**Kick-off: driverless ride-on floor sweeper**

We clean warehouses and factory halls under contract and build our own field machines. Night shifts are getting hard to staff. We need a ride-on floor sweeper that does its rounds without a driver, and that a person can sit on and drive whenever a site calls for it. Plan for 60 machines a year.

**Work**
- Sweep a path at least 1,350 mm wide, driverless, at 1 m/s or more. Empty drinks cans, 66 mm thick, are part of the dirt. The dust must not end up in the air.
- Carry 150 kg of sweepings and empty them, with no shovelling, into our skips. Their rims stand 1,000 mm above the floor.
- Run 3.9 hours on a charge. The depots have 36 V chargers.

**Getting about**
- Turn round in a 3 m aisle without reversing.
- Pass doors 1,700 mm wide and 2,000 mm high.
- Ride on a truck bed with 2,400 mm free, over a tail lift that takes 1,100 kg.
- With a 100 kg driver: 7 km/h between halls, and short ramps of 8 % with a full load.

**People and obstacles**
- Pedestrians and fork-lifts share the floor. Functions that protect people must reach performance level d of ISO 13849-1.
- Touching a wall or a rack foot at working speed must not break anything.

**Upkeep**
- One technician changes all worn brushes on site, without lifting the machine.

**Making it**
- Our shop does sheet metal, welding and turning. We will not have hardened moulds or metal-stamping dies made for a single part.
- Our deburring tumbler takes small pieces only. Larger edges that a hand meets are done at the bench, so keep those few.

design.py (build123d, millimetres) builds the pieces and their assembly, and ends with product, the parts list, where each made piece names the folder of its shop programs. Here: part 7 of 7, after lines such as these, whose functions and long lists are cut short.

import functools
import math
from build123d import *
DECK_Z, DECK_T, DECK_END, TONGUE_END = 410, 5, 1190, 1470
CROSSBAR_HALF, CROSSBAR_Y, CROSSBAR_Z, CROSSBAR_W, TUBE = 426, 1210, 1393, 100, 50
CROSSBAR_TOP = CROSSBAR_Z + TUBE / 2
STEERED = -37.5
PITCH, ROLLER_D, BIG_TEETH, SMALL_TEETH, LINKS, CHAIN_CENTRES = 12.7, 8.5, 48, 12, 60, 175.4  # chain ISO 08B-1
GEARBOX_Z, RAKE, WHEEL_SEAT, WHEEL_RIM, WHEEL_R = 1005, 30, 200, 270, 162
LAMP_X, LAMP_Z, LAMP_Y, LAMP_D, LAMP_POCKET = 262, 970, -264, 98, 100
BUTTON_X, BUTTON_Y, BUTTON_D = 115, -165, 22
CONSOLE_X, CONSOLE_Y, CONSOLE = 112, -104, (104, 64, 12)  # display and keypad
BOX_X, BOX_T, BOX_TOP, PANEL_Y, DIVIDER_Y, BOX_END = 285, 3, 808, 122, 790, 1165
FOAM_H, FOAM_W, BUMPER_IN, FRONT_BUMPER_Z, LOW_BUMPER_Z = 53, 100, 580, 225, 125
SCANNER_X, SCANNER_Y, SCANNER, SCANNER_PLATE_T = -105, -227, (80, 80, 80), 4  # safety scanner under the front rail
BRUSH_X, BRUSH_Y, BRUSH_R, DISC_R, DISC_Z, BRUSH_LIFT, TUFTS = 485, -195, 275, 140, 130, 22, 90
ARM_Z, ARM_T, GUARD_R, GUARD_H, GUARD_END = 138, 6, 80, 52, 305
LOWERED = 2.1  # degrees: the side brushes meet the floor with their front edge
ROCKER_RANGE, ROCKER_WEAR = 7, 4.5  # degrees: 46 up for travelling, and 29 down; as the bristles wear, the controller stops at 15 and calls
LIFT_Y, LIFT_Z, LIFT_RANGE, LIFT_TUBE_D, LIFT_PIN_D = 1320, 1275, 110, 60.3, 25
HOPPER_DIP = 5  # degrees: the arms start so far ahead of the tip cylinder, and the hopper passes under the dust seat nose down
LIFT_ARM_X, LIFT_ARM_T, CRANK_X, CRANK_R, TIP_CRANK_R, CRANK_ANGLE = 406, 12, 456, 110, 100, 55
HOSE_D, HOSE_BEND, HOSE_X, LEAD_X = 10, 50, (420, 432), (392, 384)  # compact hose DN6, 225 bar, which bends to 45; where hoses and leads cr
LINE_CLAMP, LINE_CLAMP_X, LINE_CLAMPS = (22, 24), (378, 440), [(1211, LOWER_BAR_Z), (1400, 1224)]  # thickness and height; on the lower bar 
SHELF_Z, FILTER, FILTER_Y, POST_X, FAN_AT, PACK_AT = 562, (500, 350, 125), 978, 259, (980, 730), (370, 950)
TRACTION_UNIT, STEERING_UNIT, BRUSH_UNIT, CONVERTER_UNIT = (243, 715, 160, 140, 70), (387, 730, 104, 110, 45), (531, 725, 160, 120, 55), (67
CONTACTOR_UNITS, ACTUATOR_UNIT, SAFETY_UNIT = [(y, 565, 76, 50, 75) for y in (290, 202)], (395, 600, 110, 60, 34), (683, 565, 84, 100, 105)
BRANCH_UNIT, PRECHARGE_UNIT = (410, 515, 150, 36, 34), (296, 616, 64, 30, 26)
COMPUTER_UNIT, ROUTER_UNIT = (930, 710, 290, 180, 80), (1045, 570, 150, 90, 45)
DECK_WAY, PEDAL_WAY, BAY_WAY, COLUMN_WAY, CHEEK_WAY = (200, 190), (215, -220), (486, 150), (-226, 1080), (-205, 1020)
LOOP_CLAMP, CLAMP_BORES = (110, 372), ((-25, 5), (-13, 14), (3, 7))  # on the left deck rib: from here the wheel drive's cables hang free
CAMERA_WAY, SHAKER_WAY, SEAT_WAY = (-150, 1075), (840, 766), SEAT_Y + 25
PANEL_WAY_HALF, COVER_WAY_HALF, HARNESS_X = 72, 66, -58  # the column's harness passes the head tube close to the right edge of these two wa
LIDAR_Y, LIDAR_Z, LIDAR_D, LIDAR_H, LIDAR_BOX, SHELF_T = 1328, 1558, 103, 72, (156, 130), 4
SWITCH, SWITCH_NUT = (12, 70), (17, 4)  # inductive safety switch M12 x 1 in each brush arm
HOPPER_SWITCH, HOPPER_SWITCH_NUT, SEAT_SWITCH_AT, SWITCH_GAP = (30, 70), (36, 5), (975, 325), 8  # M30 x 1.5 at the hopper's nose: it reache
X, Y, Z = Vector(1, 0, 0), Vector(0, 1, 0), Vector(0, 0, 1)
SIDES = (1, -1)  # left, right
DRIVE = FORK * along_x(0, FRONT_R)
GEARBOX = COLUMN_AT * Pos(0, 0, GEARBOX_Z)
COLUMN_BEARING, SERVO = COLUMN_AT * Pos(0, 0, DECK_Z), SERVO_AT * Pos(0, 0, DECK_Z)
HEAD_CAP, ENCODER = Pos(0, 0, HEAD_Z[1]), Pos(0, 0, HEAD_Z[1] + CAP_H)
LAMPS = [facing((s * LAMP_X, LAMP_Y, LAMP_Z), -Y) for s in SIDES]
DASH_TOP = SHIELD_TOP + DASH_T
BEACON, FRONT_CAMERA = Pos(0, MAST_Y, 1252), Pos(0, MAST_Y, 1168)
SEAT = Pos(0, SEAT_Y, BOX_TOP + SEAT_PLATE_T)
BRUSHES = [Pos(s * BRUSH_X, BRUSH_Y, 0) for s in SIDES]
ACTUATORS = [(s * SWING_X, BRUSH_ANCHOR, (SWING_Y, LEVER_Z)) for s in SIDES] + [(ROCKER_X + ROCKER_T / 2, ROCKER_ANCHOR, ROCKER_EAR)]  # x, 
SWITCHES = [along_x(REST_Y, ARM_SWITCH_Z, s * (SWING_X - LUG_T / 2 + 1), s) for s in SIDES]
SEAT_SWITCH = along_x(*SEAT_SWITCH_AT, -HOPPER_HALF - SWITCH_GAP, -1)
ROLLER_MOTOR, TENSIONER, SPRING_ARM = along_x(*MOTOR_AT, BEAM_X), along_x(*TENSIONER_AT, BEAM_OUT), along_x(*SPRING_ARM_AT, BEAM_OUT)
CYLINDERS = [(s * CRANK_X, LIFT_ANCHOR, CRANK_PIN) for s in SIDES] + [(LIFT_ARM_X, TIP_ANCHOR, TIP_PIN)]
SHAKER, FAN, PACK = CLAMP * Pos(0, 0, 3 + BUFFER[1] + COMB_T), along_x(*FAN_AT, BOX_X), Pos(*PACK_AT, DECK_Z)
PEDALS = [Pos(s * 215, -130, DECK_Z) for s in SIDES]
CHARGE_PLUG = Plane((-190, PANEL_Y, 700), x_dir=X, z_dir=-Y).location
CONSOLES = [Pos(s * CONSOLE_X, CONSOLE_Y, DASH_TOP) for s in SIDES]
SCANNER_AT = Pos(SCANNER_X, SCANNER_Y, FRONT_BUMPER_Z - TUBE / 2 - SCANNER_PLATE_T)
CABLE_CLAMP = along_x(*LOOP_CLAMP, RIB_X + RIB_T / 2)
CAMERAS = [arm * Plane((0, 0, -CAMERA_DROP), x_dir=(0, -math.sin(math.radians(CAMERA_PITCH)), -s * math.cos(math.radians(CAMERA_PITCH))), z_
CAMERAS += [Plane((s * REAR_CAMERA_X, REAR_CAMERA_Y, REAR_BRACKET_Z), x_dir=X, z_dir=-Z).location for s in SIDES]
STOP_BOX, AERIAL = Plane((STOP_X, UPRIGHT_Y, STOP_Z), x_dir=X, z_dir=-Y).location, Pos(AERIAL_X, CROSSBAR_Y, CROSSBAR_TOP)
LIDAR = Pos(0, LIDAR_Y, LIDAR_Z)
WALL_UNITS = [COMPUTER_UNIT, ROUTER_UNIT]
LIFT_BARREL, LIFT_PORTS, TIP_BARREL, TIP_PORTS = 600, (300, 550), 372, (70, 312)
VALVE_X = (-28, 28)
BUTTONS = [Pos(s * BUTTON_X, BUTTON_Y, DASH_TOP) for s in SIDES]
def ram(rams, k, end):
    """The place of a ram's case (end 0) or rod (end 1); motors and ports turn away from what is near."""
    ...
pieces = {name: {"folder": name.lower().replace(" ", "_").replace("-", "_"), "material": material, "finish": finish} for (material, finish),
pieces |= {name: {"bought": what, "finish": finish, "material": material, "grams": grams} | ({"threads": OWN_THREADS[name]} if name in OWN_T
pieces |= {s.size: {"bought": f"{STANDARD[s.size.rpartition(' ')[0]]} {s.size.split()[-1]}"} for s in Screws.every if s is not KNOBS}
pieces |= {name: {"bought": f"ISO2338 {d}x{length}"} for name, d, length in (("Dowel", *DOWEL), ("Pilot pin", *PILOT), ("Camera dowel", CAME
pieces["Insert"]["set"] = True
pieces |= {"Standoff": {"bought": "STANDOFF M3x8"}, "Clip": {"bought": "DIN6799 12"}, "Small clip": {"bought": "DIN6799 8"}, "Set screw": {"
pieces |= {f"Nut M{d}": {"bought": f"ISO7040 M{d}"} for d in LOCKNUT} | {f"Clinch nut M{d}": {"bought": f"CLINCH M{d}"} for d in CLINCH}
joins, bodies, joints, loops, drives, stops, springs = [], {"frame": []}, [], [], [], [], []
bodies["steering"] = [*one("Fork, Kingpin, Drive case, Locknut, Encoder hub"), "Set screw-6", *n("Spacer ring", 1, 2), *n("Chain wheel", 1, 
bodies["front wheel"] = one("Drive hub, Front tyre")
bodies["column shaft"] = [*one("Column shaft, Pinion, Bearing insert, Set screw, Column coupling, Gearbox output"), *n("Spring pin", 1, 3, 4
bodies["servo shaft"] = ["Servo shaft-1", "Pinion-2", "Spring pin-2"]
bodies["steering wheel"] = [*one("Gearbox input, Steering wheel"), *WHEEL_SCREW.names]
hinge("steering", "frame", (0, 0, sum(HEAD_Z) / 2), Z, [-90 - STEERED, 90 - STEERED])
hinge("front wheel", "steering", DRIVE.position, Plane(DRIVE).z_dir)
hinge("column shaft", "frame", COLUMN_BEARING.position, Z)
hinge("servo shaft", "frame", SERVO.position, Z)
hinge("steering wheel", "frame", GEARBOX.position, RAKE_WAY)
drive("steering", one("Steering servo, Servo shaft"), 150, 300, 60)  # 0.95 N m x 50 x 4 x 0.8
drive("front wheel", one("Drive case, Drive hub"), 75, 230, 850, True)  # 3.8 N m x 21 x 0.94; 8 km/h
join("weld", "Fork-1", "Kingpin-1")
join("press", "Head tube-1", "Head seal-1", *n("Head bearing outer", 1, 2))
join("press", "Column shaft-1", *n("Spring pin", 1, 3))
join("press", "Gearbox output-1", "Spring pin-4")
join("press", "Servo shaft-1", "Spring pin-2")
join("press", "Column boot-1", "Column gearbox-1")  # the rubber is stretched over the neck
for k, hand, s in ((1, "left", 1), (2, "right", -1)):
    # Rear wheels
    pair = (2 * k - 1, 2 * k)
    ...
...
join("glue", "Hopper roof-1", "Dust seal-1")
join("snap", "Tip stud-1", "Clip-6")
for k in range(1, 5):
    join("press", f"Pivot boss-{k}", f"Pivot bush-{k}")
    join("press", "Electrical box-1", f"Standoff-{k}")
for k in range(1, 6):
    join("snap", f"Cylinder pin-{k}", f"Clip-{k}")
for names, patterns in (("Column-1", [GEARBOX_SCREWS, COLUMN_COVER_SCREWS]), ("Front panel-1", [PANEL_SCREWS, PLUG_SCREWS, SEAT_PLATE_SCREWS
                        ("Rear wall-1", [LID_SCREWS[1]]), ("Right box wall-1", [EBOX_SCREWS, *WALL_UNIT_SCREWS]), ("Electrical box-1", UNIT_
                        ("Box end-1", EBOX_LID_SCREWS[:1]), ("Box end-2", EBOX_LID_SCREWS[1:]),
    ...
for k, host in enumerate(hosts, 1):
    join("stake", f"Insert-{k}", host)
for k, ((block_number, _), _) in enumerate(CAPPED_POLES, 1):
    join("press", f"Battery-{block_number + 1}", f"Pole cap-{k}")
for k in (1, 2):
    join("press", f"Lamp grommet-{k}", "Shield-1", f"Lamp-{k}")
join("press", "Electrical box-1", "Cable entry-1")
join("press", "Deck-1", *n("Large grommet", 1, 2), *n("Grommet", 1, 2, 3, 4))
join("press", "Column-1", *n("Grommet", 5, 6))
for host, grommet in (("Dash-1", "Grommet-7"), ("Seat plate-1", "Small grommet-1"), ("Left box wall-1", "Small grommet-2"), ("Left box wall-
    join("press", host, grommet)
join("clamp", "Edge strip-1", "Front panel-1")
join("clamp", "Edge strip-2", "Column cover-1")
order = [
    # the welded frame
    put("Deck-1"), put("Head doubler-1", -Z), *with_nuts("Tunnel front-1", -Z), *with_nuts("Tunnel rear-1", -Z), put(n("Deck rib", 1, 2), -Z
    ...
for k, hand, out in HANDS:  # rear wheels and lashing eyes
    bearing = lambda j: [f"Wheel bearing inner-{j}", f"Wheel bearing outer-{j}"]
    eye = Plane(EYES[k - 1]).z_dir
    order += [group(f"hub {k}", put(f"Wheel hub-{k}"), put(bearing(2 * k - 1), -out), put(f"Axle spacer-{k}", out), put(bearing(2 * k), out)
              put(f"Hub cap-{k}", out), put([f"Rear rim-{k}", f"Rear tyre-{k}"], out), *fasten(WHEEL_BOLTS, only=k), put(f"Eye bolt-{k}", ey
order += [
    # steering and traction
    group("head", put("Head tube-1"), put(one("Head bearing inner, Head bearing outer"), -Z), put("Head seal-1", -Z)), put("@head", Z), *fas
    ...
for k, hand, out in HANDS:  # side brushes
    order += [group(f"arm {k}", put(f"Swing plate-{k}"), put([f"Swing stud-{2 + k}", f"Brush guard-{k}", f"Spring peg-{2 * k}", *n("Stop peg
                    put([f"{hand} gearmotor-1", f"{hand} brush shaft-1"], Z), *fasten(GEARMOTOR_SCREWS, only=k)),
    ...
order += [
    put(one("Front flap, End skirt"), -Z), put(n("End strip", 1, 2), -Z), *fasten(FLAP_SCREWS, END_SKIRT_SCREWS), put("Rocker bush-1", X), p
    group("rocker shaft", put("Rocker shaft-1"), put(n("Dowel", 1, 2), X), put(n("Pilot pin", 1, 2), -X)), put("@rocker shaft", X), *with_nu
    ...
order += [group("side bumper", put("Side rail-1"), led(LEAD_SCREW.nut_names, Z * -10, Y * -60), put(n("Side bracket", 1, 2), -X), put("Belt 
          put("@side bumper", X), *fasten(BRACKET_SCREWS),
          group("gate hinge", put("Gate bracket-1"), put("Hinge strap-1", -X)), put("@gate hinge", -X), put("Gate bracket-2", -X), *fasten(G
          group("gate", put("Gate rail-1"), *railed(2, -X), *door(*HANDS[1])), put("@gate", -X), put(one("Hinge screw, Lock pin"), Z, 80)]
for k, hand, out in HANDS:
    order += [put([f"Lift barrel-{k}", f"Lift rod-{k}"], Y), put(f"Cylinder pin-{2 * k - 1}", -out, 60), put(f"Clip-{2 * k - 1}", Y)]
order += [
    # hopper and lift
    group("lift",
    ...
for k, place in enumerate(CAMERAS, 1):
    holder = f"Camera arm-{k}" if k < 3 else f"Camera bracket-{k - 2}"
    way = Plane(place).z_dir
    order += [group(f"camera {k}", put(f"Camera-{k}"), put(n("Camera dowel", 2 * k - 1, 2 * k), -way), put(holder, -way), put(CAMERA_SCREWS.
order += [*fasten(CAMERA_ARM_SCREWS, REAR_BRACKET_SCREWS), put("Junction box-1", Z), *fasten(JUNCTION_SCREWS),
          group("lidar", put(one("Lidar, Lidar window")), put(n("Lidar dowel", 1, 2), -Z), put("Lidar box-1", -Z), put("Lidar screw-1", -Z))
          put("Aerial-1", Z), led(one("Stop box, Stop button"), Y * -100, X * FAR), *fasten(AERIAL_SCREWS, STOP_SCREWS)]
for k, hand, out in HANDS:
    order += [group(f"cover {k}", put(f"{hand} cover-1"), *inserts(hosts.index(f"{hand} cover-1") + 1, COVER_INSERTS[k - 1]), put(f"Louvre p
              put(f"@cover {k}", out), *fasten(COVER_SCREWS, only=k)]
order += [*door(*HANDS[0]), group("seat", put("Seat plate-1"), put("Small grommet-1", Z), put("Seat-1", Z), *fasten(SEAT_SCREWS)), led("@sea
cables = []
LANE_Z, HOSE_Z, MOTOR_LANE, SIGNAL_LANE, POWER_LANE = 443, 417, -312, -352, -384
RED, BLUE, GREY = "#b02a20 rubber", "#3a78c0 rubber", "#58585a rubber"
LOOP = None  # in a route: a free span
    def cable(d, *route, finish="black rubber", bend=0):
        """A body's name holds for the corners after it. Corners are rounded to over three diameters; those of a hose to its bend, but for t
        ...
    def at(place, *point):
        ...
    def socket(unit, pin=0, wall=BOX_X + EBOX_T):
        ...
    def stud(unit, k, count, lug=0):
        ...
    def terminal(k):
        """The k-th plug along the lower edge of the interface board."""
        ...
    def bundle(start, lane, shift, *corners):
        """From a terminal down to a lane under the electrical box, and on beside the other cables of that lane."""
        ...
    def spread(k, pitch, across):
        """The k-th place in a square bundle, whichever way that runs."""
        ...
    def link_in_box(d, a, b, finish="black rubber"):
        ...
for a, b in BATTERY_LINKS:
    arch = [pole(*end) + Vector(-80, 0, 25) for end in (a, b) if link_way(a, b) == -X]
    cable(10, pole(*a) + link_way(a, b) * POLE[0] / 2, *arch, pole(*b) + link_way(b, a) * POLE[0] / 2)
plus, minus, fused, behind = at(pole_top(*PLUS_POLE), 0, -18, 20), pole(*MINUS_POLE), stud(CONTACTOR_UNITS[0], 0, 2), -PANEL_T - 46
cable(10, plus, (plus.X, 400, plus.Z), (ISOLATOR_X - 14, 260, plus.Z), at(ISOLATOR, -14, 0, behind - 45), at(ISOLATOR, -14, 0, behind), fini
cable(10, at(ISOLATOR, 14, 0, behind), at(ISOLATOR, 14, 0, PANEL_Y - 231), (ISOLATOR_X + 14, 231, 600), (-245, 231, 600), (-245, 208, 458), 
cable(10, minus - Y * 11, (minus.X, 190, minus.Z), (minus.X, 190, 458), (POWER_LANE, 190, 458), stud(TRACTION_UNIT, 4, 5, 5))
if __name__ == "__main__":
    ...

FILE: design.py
    for a, b in ((stud(CONTACTOR_UNITS[0], 1, 2), stud(CONTACTOR_UNITS[1], 0, 2)), (stud(CONTACTOR_UNITS[1], 1, 2), stud(TRACTION_UNIT, 0, 5))):
        link_in_box(10, a, b, RED)
    for k, source, finish in ((0, stud(TRACTION_UNIT, 0, 5), RED), (1, stud(TRACTION_UNIT, 4, 5), "black rubber")):
        link_in_box(6 + k, source if k else stud(BRANCH_UNIT, 5, 8), stud(STEERING_UNIT, k, 3), finish)
        link_in_box(9 + k, source, stud(BRUSH_UNIT, k, 6), finish)
        link_in_box(5, stud(BRUSH_UNIT, k, 6), stud(ACTUATOR_UNIT, k, 2), finish)
        link_in_box(4, stud(CONTACTOR_UNITS[1], k, 2), stud(PRECHARGE_UNIT, k, 2), RED)
    for k, source in ((0, fused), (2, fused), (4, stud(CONTACTOR_UNITS[1], 1, 2)), (6, fused)):
        link_in_box(7, source, stud(BRANCH_UNIT, k, 8), RED)
    supply, charge, keyed = (stud(BRANCH_UNIT, k, 8) for k in (1, 3, 7))
    cable(5, supply, (-400, supply.Y, supply.Z), (-400, CONVERTER_UNIT[0], 640), socket(CONVERTER_UNIT, 7), finish=RED)
    cable(5, stud(BRUSH_UNIT, 1, 6, 2.5), (-354, 600, 640), (-340, 650, 640), socket(CONVERTER_UNIT, 9))
    for x, finish, *rest in ((4, "black rubber", (-186, 225, 490), (-262, 200, 463), (POWER_LANE + 10, 200, 463), (POWER_LANE - 2, 200, 620), stud(TRACTION_UNIT, 4, 5, 4)), (-4, RED, (-194, 225, 500), (-262, 218, 461), (-386, 218, 461), (-386, charge.Y, 461), (-380, charge.Y, charge.Z), charge)):
        cable(7, at(CHARGE_PLUG, x, -24, 0), at(CHARGE_PLUG, x, -24, PANEL_Y - 225), *rest, finish=finish)
    cable(4, *bundle(socket(SAFETY_UNIT, 13), SIGNAL_LANE + 8, Vector(), (SIGNAL_LANE + 8, 205, LANE_Z), (-190, 205, LANE_Z)), at(CHARGE_PLUG, 0, -17, PANEL_Y - 205), at(CHARGE_PLUG, 0, -17, 0))
    # The key line goes to the key and back in the converter's cable, and from the traction controller on with the CAN bus
    cable(4, keyed, (-394, keyed.Y, keyed.Z), (-394, 640, 632), (-330, 663, 632), socket(CONVERTER_UNIT, 4), finish=RED)
    cable(4, socket(CONVERTER_UNIT, 8), (-345, 669, 640), (-345, 255, 634), (-330, 255, 621), (-310, 255, 621), socket(TRACTION_UNIT, 0), finish=RED)
    # 24 V, coils and the CAN bus
    cable(5, socket(CONVERTER_UNIT, 0), (-312, 625, 645), (-312, 625, 485), (-310, 671, 485), socket(SAFETY_UNIT, 9))
    cable(5, socket(CONVERTER_UNIT, 1), (-322, 617, 650), (-322, 617, 500), (-300, terminal(0).Y, 500), terminal(0))
    for k, unit in enumerate(WALL_UNITS):
        cable(6, socket(CONVERTER_UNIT, 5 + k), (-404, 680 + 10 * k, 640), (-404, 680 + 10 * k, 505), (-372 - 7 * k, 690, 455), (-372 - 7 * k, unit[0], 455), socket(unit, 9, BOX_X))
    for k, unit in enumerate((*CONTACTOR_UNITS, STEERING_UNIT, BRUSH_UNIT)):
        start, low = (socket(SAFETY_UNIT, k), 482) if k < 2 else (socket(TRACTION_UNIT, 3 + k), 627)
        cable(4, start, (-326 - 4 * k, start.Y, low), (-326 - 4 * k, unit[0], low), socket(unit, 7))
    cable(5, terminal(1), (-300, terminal(1).Y, 505), (-326, 520, 505), (-326, 520, 640), socket(BRUSH_UNIT, 9))
    cable(5, *bundle(terminal(1), -335, Vector(0, 0, 12), (-335, COMPUTER_UNIT[0], LANE_Z)), socket(COMPUTER_UNIT, 8, BOX_X))
    cable(5, terminal(1), (-300, terminal(1).Y, 500), (-345, 480, 500), (-345, 420, 543), socket(ACTUATOR_UNIT, 5))
    cable(5, *bundle(socket(SAFETY_UNIT, 10), -342, Vector(0, 0, 12), (-342, COMPUTER_UNIT[0], LANE_Z)), socket(COMPUTER_UNIT, 7, BOX_X))
    cable(5, socket(COMPUTER_UNIT, 0, BOX_X), (-304, 942, 472), (-304, ROUTER_UNIT[0] - 12, 472), socket(ROUTER_UNIT, 4, BOX_X), finish=BLUE)

    # Traction, steering, pedals and seat
    def over_servo(z):
        return [(-190, 205, z), (-90, 230, z + 65), (90, 230, z + 65), (*DECK_WAY, z + 65)]

    # From their clamp to the wheel drive 580 of cable hang free; round the tyre, either lock takes 480 of it
    starts = (bundle(socket(SAFETY_UNIT, 11), SIGNAL_LANE + 30, Vector(), (SIGNAL_LANE + 30, 215, LANE_Z)),  # safety encoder, motor, and brake with motor encoder
              [stud(TRACTION_UNIT, 2, 5, 7), (POWER_LANE - 2, 222, 427)], [socket(TRACTION_UNIT, 1), (-306, 245, 515), (-335, 205, 443)])
    for (v, d), start, shift, side_way in zip(CLAMP_BORES, starts, (Vector(12, 10, -12), Vector(), Vector(-14, -4, 16)), (24, 10, -14)):
        clamped = [at(CABLE_CLAMP, u, v, 11) for u in (32, -60)]
        hanging = [Vector(p) + Z * shift.Z for p in ((300, 10, 330), (290, -150, 280))]
        cable(d, *start, *[Vector(p) + shift for p in (*over_servo(427), (*DECK_WAY, 355))], *clamped, *hanging, "steering", at(DRIVE, side_way, 76, 200), at(DRIVE, side_way, 76, 96))
    cable(9, stud(STEERING_UNIT, 2, 3, 4.5), (-368, 361, 424), (-368, 186, 424), (-120, 186, 424), (-120, CHAIN_CENTRES, DECK_Z + 215), at(SERVO, -62, 0, 215))
    for k, s in enumerate(SIDES):
        x, y = s * PEDAL_WAY[0], PEDAL_WAY[1]
        inside = [(-190, 200, 452), (-90, 230, 525), (90, 230, 525), (x + 3, 185, 525)] if s > 0 else [(x, 200, 452)]
        cable(5, socket(TRACTION_UNIT, 2 + k), (-306, 243, 520), (-328, 200, 452), *inside, (x, 185, 385), (x, y, 385), (x, y, DECK_Z + 28), at(PEDALS[k], 0, -60, 28))
    cable(5, *bundle(socket(SAFETY_UNIT, 4), SIGNAL_LANE + 14, Vector(), (SIGNAL_LANE + 14, 194, LANE_Z), (-150, 194, LANE_Z), (-150, 194, 760), (0, SEAT_WAY, 760)), (0, SEAT_WAY, SEAT.position.Z + 30))
    cable(6, *bundle(socket(SAFETY_UNIT, 12), SIGNAL_LANE + 22, Vector(), (SIGNAL_LANE + 22, 180, LANE_Z), (-195, 180, LANE_Z), (-195, 180, 375), (-175, SCANNER_Y - 16, 375)),
          at(SCANNER_AT, -175 - SCANNER_X, -16, -22), at(SCANNER_AT, -SCANNER[0] / 2, -16, -22))

    # Up the steering column
    def to_column(k, start, count=9):
        return bundle(start, SIGNAL_LANE, spread(k, 5.5, 4), *[(SIGNAL_LANE, 172, LANE_Z), (-200, 172, LANE_Z), (HARNESS_X, 160, 490), (HARNESS_X, 0, 490), (-46, -100, 490), (-46, -100, COLUMN_WAY[1])][:count])

    cable(5, *to_column(8, socket(SAFETY_UNIT, 15), 3), (-55, 95, 500), (0, 75, ENCODER.position.Z + 24), at(ENCODER, 0, 32, 24))
    cable(5, *to_column(2, terminal(3)), (-6, COLUMN_WAY[0], COLUMN_WAY[1] + 20), (-6, COLUMN_WAY[0], DASH_TOP + 20), (-140, -240, DASH_TOP + 8), (-145, -245, 1178), (-10, -245, 1165), (0, -285, 1200), BEACON.position + Y * 31, BEACON.position)
    cable(5, *to_column(5, socket(COMPUTER_UNIT, 2, BOX_X)), (6, COLUMN_WAY[0], COLUMN_WAY[1] + 20), (6, COLUMN_WAY[0], FRONT_CAMERA.position.Z), FRONT_CAMERA.position)
    cable(4, socket(STEERING_UNIT, 2), *to_column(13, socket(STEERING_UNIT, 2) + Vector(-45, 0, -15), 5), (-46, -90, GEARBOX_Z - 24), (0, -90, GEARBOX_Z - 24), at(GEARBOX, 0, 56, -24))
    for k, s in enumerate(SIDES):
        def out(dy, dz):
            return [(-46, COLUMN_WAY[0] + dy, COLUMN_WAY[1] + dz), (s * BUTTON_X, COLUMN_WAY[0] + dy, COLUMN_WAY[1] + dz)]
        cable(5, *to_column(k, terminal(2)), *out(-4, -5), (s * BUTTON_X, CHEEK_WAY[0] - 4, CHEEK_WAY[1]), (s * LAMP_X, CHEEK_WAY[0] - 4, CHEEK_WAY[1]), (s * LAMP_X, CHEEK_WAY[0] - 4, LAMP_Z), at(LAMPS[k], 0, 0, -14))
        cable(5, *to_column(3 + k, socket(SAFETY_UNIT, 5 + k)), *out(0, 6), at(BUTTONS[k], 0, -BUTTON_D / 2, -32))
        cable(5, *to_column(9 + k, (socket(COMPUTER_UNIT, 6, BOX_X), socket(SAFETY_UNIT, 14))[k]), *out(-6, 2), (s * BUTTON_X, CONSOLE_Y, 1060), at(CONSOLES[k], 0, 0, -14))
        cable(4, *to_column(6 + k, socket(COMPUTER_UNIT, 3 + k, BOX_X)), *out(4, -5), (s * (BUTTON_X + 8), CHEEK_WAY[0] + 4, CHEEK_WAY[1]), (s * 250, CHEEK_WAY[0] + 4, CHEEK_WAY[1]),
              (s * 330, *CAMERA_WAY), (s * 440, *CAMERA_WAY), at(CAMERAS[k], s * 82, 0, -22), at(CAMERAS[k], s * 82, 0, 15), at(CAMERAS[k], s * 48, 0, 15))
    cable(4, socket(CONVERTER_UNIT, 3), *to_column(12, Vector(-335, 628, 648)), (-46, COLUMN_WAY[0] + 6, COLUMN_WAY[1] + 2), (-BUTTON_X, COLUMN_WAY[0] + 6, COLUMN_WAY[1] + 2), (-BUTTON_X, BUTTON_Y, 1055), at(BUTTONS[1], 0, 0, -40))

    # Across to the left-hand bay, and down to the side brushes
    def to_left(k, start):
        return bundle(start, MOTOR_LANE, Vector(k % 2 * 11 - 5.5, k % 2 * 11 - 5.5, k // 2 * 11 - 16.5), (MOTOR_LANE, 230, LANE_Z), (325, 230, LANE_Z))

    def plug(unit, pin):
        return [socket(unit, pin), socket(unit, pin) + Vector(-46, 0, -14)]

    cable(10, *to_left(6, stud(BRUSH_UNIT, 2, 6, 5)), (325, 420, 720), "left beam", at(ROLLER_MOTOR, 0, 150, -60), at(ROLLER_MOTOR, 0, 92, -60))
    cable(7, *to_left(5, stud(BRUSH_UNIT, 3, 6, 5)), (300, 400, 780), (410, 860, 790), at(FAN, -90, 0, 125), at(FAN, -46, 0, 125))
    cable(10, *to_left(0, stud(BRUSH_UNIT, 4, 6, 5)), (300, 755, 424), at(PACK, 0, -190, 72), at(PACK, 0, -155, 72))
    for k, (x, y) in enumerate((x, y) for x in VALVE_X for y in (-55, 55)):
        start, *lane = to_left(2, terminal(5 + k))
        shift = spread(k, 4.2, 2)
        cable(4, start, *[Vector(p) + shift for p in (*lane, (296, 400, 438), (296, 700, 438), (296, 760, 560), (300, 860, 620))], at(PACK, x, y, 212), at(PACK, x, y, 181))
    cable(6, *to_left(7, terminal(4)), (304, 400, 740), (312, SHAKER_WAY[0], SHAKER_WAY[1]), (130, *SHAKER_WAY), at(SHAKER, 130, 0, 46), at(SHAKER, 75, 0, 46))
    cable(6, plug(ACTUATOR_UNIT, 2)[0], *to_left(4, plug(ACTUATOR_UNIT, 2)[1]), (385, 300, 470), "roller actuator case", at(ram(ACTUATORS, 2, 0), -50, -40, 110), at(ram(ACTUATORS, 2, 0), -20, -40, 110))

    for k, (hand, s) in enumerate((("left", 1), ("right", -1))):
        def down(unit, lane, dy):
            start, bend = plug(unit, k)
            across = to_left(lane, bend) if s > 0 else [bend, (-376 - dy, unit[0], 440), (-376 - dy, 260, 440)]
            return [start, *across, (s * BAY_WAY[0], BAY_WAY[1] + dy, 445), (s * BAY_WAY[0], BAY_WAY[1] + dy, 330)]
        cable(7, *down(BRUSH_UNIT, 1, 5), (s * 510, 20, 290), f"{hand} brush arm", (s * BRUSH_X, -70, 330), at(BRUSHES[k], 0, 90, ARM_Z + 42), at(BRUSHES[k], 0, 40, ARM_Z + 42))
        cable(6, *down(ACTUATOR_UNIT, 3, -5), f"{hand} actuator case", at(ram(ACTUATORS, k, 0), -s * 70, -40, 110), at(ram(ACTUATORS, k, 0), -s * 20, -40, 110))
        start, way = socket(SAFETY_UNIT, 16 + k), (s * (BAY_WAY[0] - 6.5), BAY_WAY[1])
        across = bundle(start, MOTOR_LANE - 14, Vector(), (MOTOR_LANE - 14, 240, LANE_Z), (325, 240, LANE_Z)) if s > 0 else bundle(start, -387, Vector(), (-387, 260, LANE_Z))
        cable(4, *across, (*way, LANE_Z), (*way, 300), (way[0], 110, 225), f"{hand} brush lift", at(SWITCHES[k], 0, 0, SWITCH[1] + 25), at(SWITCHES[k], 0, 0, SWITCH[1]))
    cable(4, *bundle(socket(SAFETY_UNIT, 18), -396, Vector(0, 0, -6), (-396, 290, LANE_Z)), (-480, 144, 437), (-480, 144, 385), (-480, SEAT_SWITCH_AT[0], 385), (-480, *SEAT_SWITCH_AT), at(SEAT_SWITCH, 0, 0, HOPPER_SWITCH[1]))

    # The bumpers' chain; its two leads to the gate slacken as that opens
    def into_gate(y):
        return ["gate", (-555, y, 170), (-555, y, LOW_BUMPER_Z), (-BUMPER_IN, y, LOW_BUMPER_Z)]

    for s, rest in ((1, [(540, -10, 180), (540, 15, LOW_BUMPER_Z), (BUMPER_IN, 15, LOW_BUMPER_Z)]), (-1, [(-505, -20, 190), (-505, 70, 190), *into_gate(15)])):
        cable(4, (s * (BUMPER_IN + 12), -90, FRONT_BUMPER_Z - FOAM_H / 2), (s * (BUMPER_IN + 12), -90, 180), *rest)
    cable(4, *bundle(socket(SAFETY_UNIT, 7), -392, Vector(), (-392, 280, LANE_Z), (-492, BAY_WAY[1], LANE_Z), (-492, BAY_WAY[1], 280), (-500, 85, 198)), *into_gate(42))

    # Up the left upright to the sensors and the hopper
    def to_upright(k, start, top):
        return bundle(start, SIGNAL_LANE - 22, spread(k, 7.5, 3), (SIGNAL_LANE - 22, 1100, 434), (SIGNAL_LANE - 22, 1186, 434), (466, 1186, 434), (466, 1186, top))

    box_face, under_bar = LIDAR_Y - 61, CROSSBAR_Z - TUBE / 2 - 6
    cable(9, *to_upright(4, socket(COMPUTER_UNIT, 5, BOX_X), 1035), (335, 1205, 1035), (350, 1200, 1150), (410, 1196, 1268), (480, 1190, 1330), (455, 1215, under_bar - 2), (400, 1235, under_bar), (30, 1235, under_bar),
          (-45, 1235, 1315), (-130, 1235, 1328), (-200, 1275, under_bar), (-170, 1280, 1450), (-110, 1235, 1480), (-55, 1225, 1450), (-55, box_face, 1450), finish=GREY)
    cable(6, *to_upright(0, socket(ROUTER_UNIT, 0, BOX_X), 1330), (440, 1240, 1352), (390, 1272, 1360), (340, 1268, CROSSBAR_Z + 18), (-130, 1268, CROSSBAR_Z + 18), (-150, 1240, 1445), (-35, 1225, 1432), (-35, box_face, 1432), finish=BLUE)
    cable(5, *to_upright(6, socket(ROUTER_UNIT, 1, BOX_X), CROSSBAR_TOP + 4), *[at(AERIAL, *p) for p in ((50, 25, 4), (-95, 25, 4), (-100, 16, 54), (-58, 0, 56), (-58, 0, 14), (-31, 0, 14))])
    cable(5, *to_upright(2, socket(SAFETY_UNIT, 8), 1080), at(STOP_BOX, 0, -90, 24), at(STOP_BOX, 0, -36, 24))
    cable(6, at(LIDAR, 0, LIDAR_D / 2, 9), at(LIDAR, 0, 95, 9), at(LIDAR, 0, 95, -60), at(LIDAR, 0, 61, -60))
    for k, s in enumerate(SIDES):
        cable(4, (s * 10, box_face, 1432), (s * 10, 1242, 1432), (s * 130, 1242, CROSSBAR_TOP + 4), (s * 445, 1242, CROSSBAR_TOP + 4), (s * 476, 1200, 1390), at(CAMERAS[2 + k], -s * 74, 0, 15), at(CAMERAS[2 + k], -s * 48, 0, 15))

    def over_tube(x):
        """From one line clamp to the other, 435 arch freely over the lift tube; the crown is not tied. Over the whole lift no bend is under radius 80."""
        (y0, z0), (y1, z1), half, crown = *LINE_CLAMPS, LINE_CLAMP[1] / 2, LIFT_Z + 51
        return [(x, y0, z0 + half), LOOP, "hopper lift", (x, LIFT_Y - 5, crown), (x, LIFT_Y + 5, crown), LOOP, (x, y1, z1 + half), (x, y1, z1 - 55)]

    def to_clamp(k, start, x):
        return [*to_upright(k, start, 940), (x, 1192, 975), (x, LINE_CLAMPS[0][0], 1030), *over_tube(x)]

    cable(5, *to_clamp(7, socket(SAFETY_UNIT, 2), LEAD_X[0]), (392, 1342, 950), (392, 1342, 720), (392, 1290, 400), "hopper tip", (392, 1280, 235), (392, 1400, 175), (392, 1605, 175), (392, 1605, LOW_BUMPER_Z + FOAM_H / 2))
    cable(5, *to_clamp(8, socket(SAFETY_UNIT, 3), LEAD_X[1]), (380, 1435, 850), "tip cylinder case", at(ram(CYLINDERS, 2, 0), 45, 0, 50), at(ram(CYLINDERS, 2, 0), 20, 0, 50))
    cable(5, *to_upright(3, socket(SAFETY_UNIT, 3), 540), "left cylinder case", at(ram(CYLINDERS, 0, 0), 0, -70, 100), at(ram(CYLINDERS, 0, 0), 0, -25, 100))

    # Compact hoses DN6, from the valve block to both ends of each cylinder
    def from_pack(k):
        y, z, x = PACK_AT[1] + 22 * (k % 3 - 1), DECK_Z + 50 + 30 * (k // 3), 513 - 11 * (k % 3) - 33 * (k // 3)
        return [(PACK_AT[0] + 55, y, z), (x, y, z), (x, 1080, HOSE_Z)]

    for k, (lift_port, tip_port) in enumerate(zip(LIFT_PORTS, TIP_PORTS)):
        for j, (hand, s) in enumerate((("left", 1), ("right", -1))):
            barrel_at, y = ram(CYLINDERS, j, 0), 1300 - 14 * k
            first = from_pack(3 * k + 2 * j)
            across = [(first[-1][0] - 20, 1172 + 11 * k, HOSE_Z), (-440 - 12 * k, 1172 + 11 * k, HOSE_Z)] if s < 0 else [(462 - 11 * k, 1205, HOSE_Z)]
            cable(HOSE_D, *first, *across, (s * (452 + 11 * k), y, HOSE_Z), (s * (452 + 11 * k), y, 600), f"{hand} cylinder case", at(barrel_at, 0, -76, lift_port), at(barrel_at, 0, -38, lift_port), bend=HOSE_BEND)
        cable(HOSE_D, *from_pack(3 * k + 1), (HOSE_X[1 - k], LINE_CLAMPS[0][0], HOSE_Z), *over_tube(HOSE_X[1 - k]), (HOSE_X[1 - k] - 8, 1462 + 12 * k, 1000),
              (LIFT_ARM_X, 1462 + 12 * k, 840), "tip cylinder case", at(ram(CYLINDERS, 2, 0), 0, 72 + 12 * k, tip_port), at(ram(CYLINDERS, 2, 0), 0, 33, tip_port), bend=HOSE_BEND)

    product = {
        "name": "Autonomous industrial floor sweeper",
        "yearly": 60,
        "pieces": pieces,
        "bodies": bodies,
        "joins": joins,
        "joints": joints,
        "stops": stops,
        "springs": springs,
        "loops": loops,
        "couples": [
            {"follows": "column shaft", "drive": "steering", "between": ["Pinion-1", "Chain wheel-1"], "belt": "Chain-1"},
            {"follows": "servo shaft", "drive": "steering", "between": ["Pinion-2", "Chain wheel-2"], "belt": "Chain-2"},
            {"follows": "steering wheel", "drive": "column shaft", "ratio": 1, "between": ["Gearbox input-1", "Gearbox output-1"], "unit": True},
            {"follows": "roller motor", "drive": "front roller", "between": ["Motor pulley-1", "Roller pulley-1"], "belt": "Belt-1"},
            {"follows": "rear roller", "drive": "front roller", "between": ["Roller pulley-2", "Roller pulley-1"], "belt": "Belt-1", "crossed": True},  # it runs on the belt's back
            {"follows": "idler", "drive": "front roller", "between": ["Idler-1", "Roller pulley-1"], "belt": "Belt-1"},
            {"follows": "snub roller", "drive": "front roller", "between": ["Snub roller-1", "Roller pulley-1"], "belt": "Belt-1", "crossed": True},
        ],
        "drives": drives,
        "rolls": {"along": [0, -1, 0], "wheels": [["front wheel", "Front tyre-1"], ["left wheel", "Rear tyre-1"], ["right wheel", "Rear tyre-2"]]},
        "tools": [{"on": "Hopper pan-1", "at": [0, 1290, 220], "payload_kg": 150}],
        "carries": [{"on": ["Seat-1"], "newtons": 1000}],
        "tolerances": {"together": [["Drive rocker", "Rocker shaft"]]},  # both dowels carry torque: their holes are reamed with the rocker screwed to the shaft, and the two stay a pair
        "cables": cables,
        "order": order,
        "show": [
            {"move": {"steering": -STEERED, "left brush lift": LOWERED, "right brush lift": LOWERED}, "seconds": 1},
            {"move": {"roll": 900, "left brush": -720, "right brush": 720, "front roller": 1800, "fan": 3600}, "seconds": 2.5, "steady": True},
            {"move": {"left brush lift": 0, "right brush lift": 0, "roller lift": ROCKER_RANGE}, "seconds": 0.6},
            {"move": {"hopper lift": HOPPER_DIP}, "seconds": 0.3},
            {"move": {"hopper lift": LIFT_RANGE, "hopper tip": -LIFT_RANGE}, "seconds": 2},
            {"move": {"hopper tip": -15}, "seconds": 1},
        ],
        "spec": {"size": [2135, 1520, 1630], "grams": 960000, "volts": 36, "run_hours": 2.8},
    }
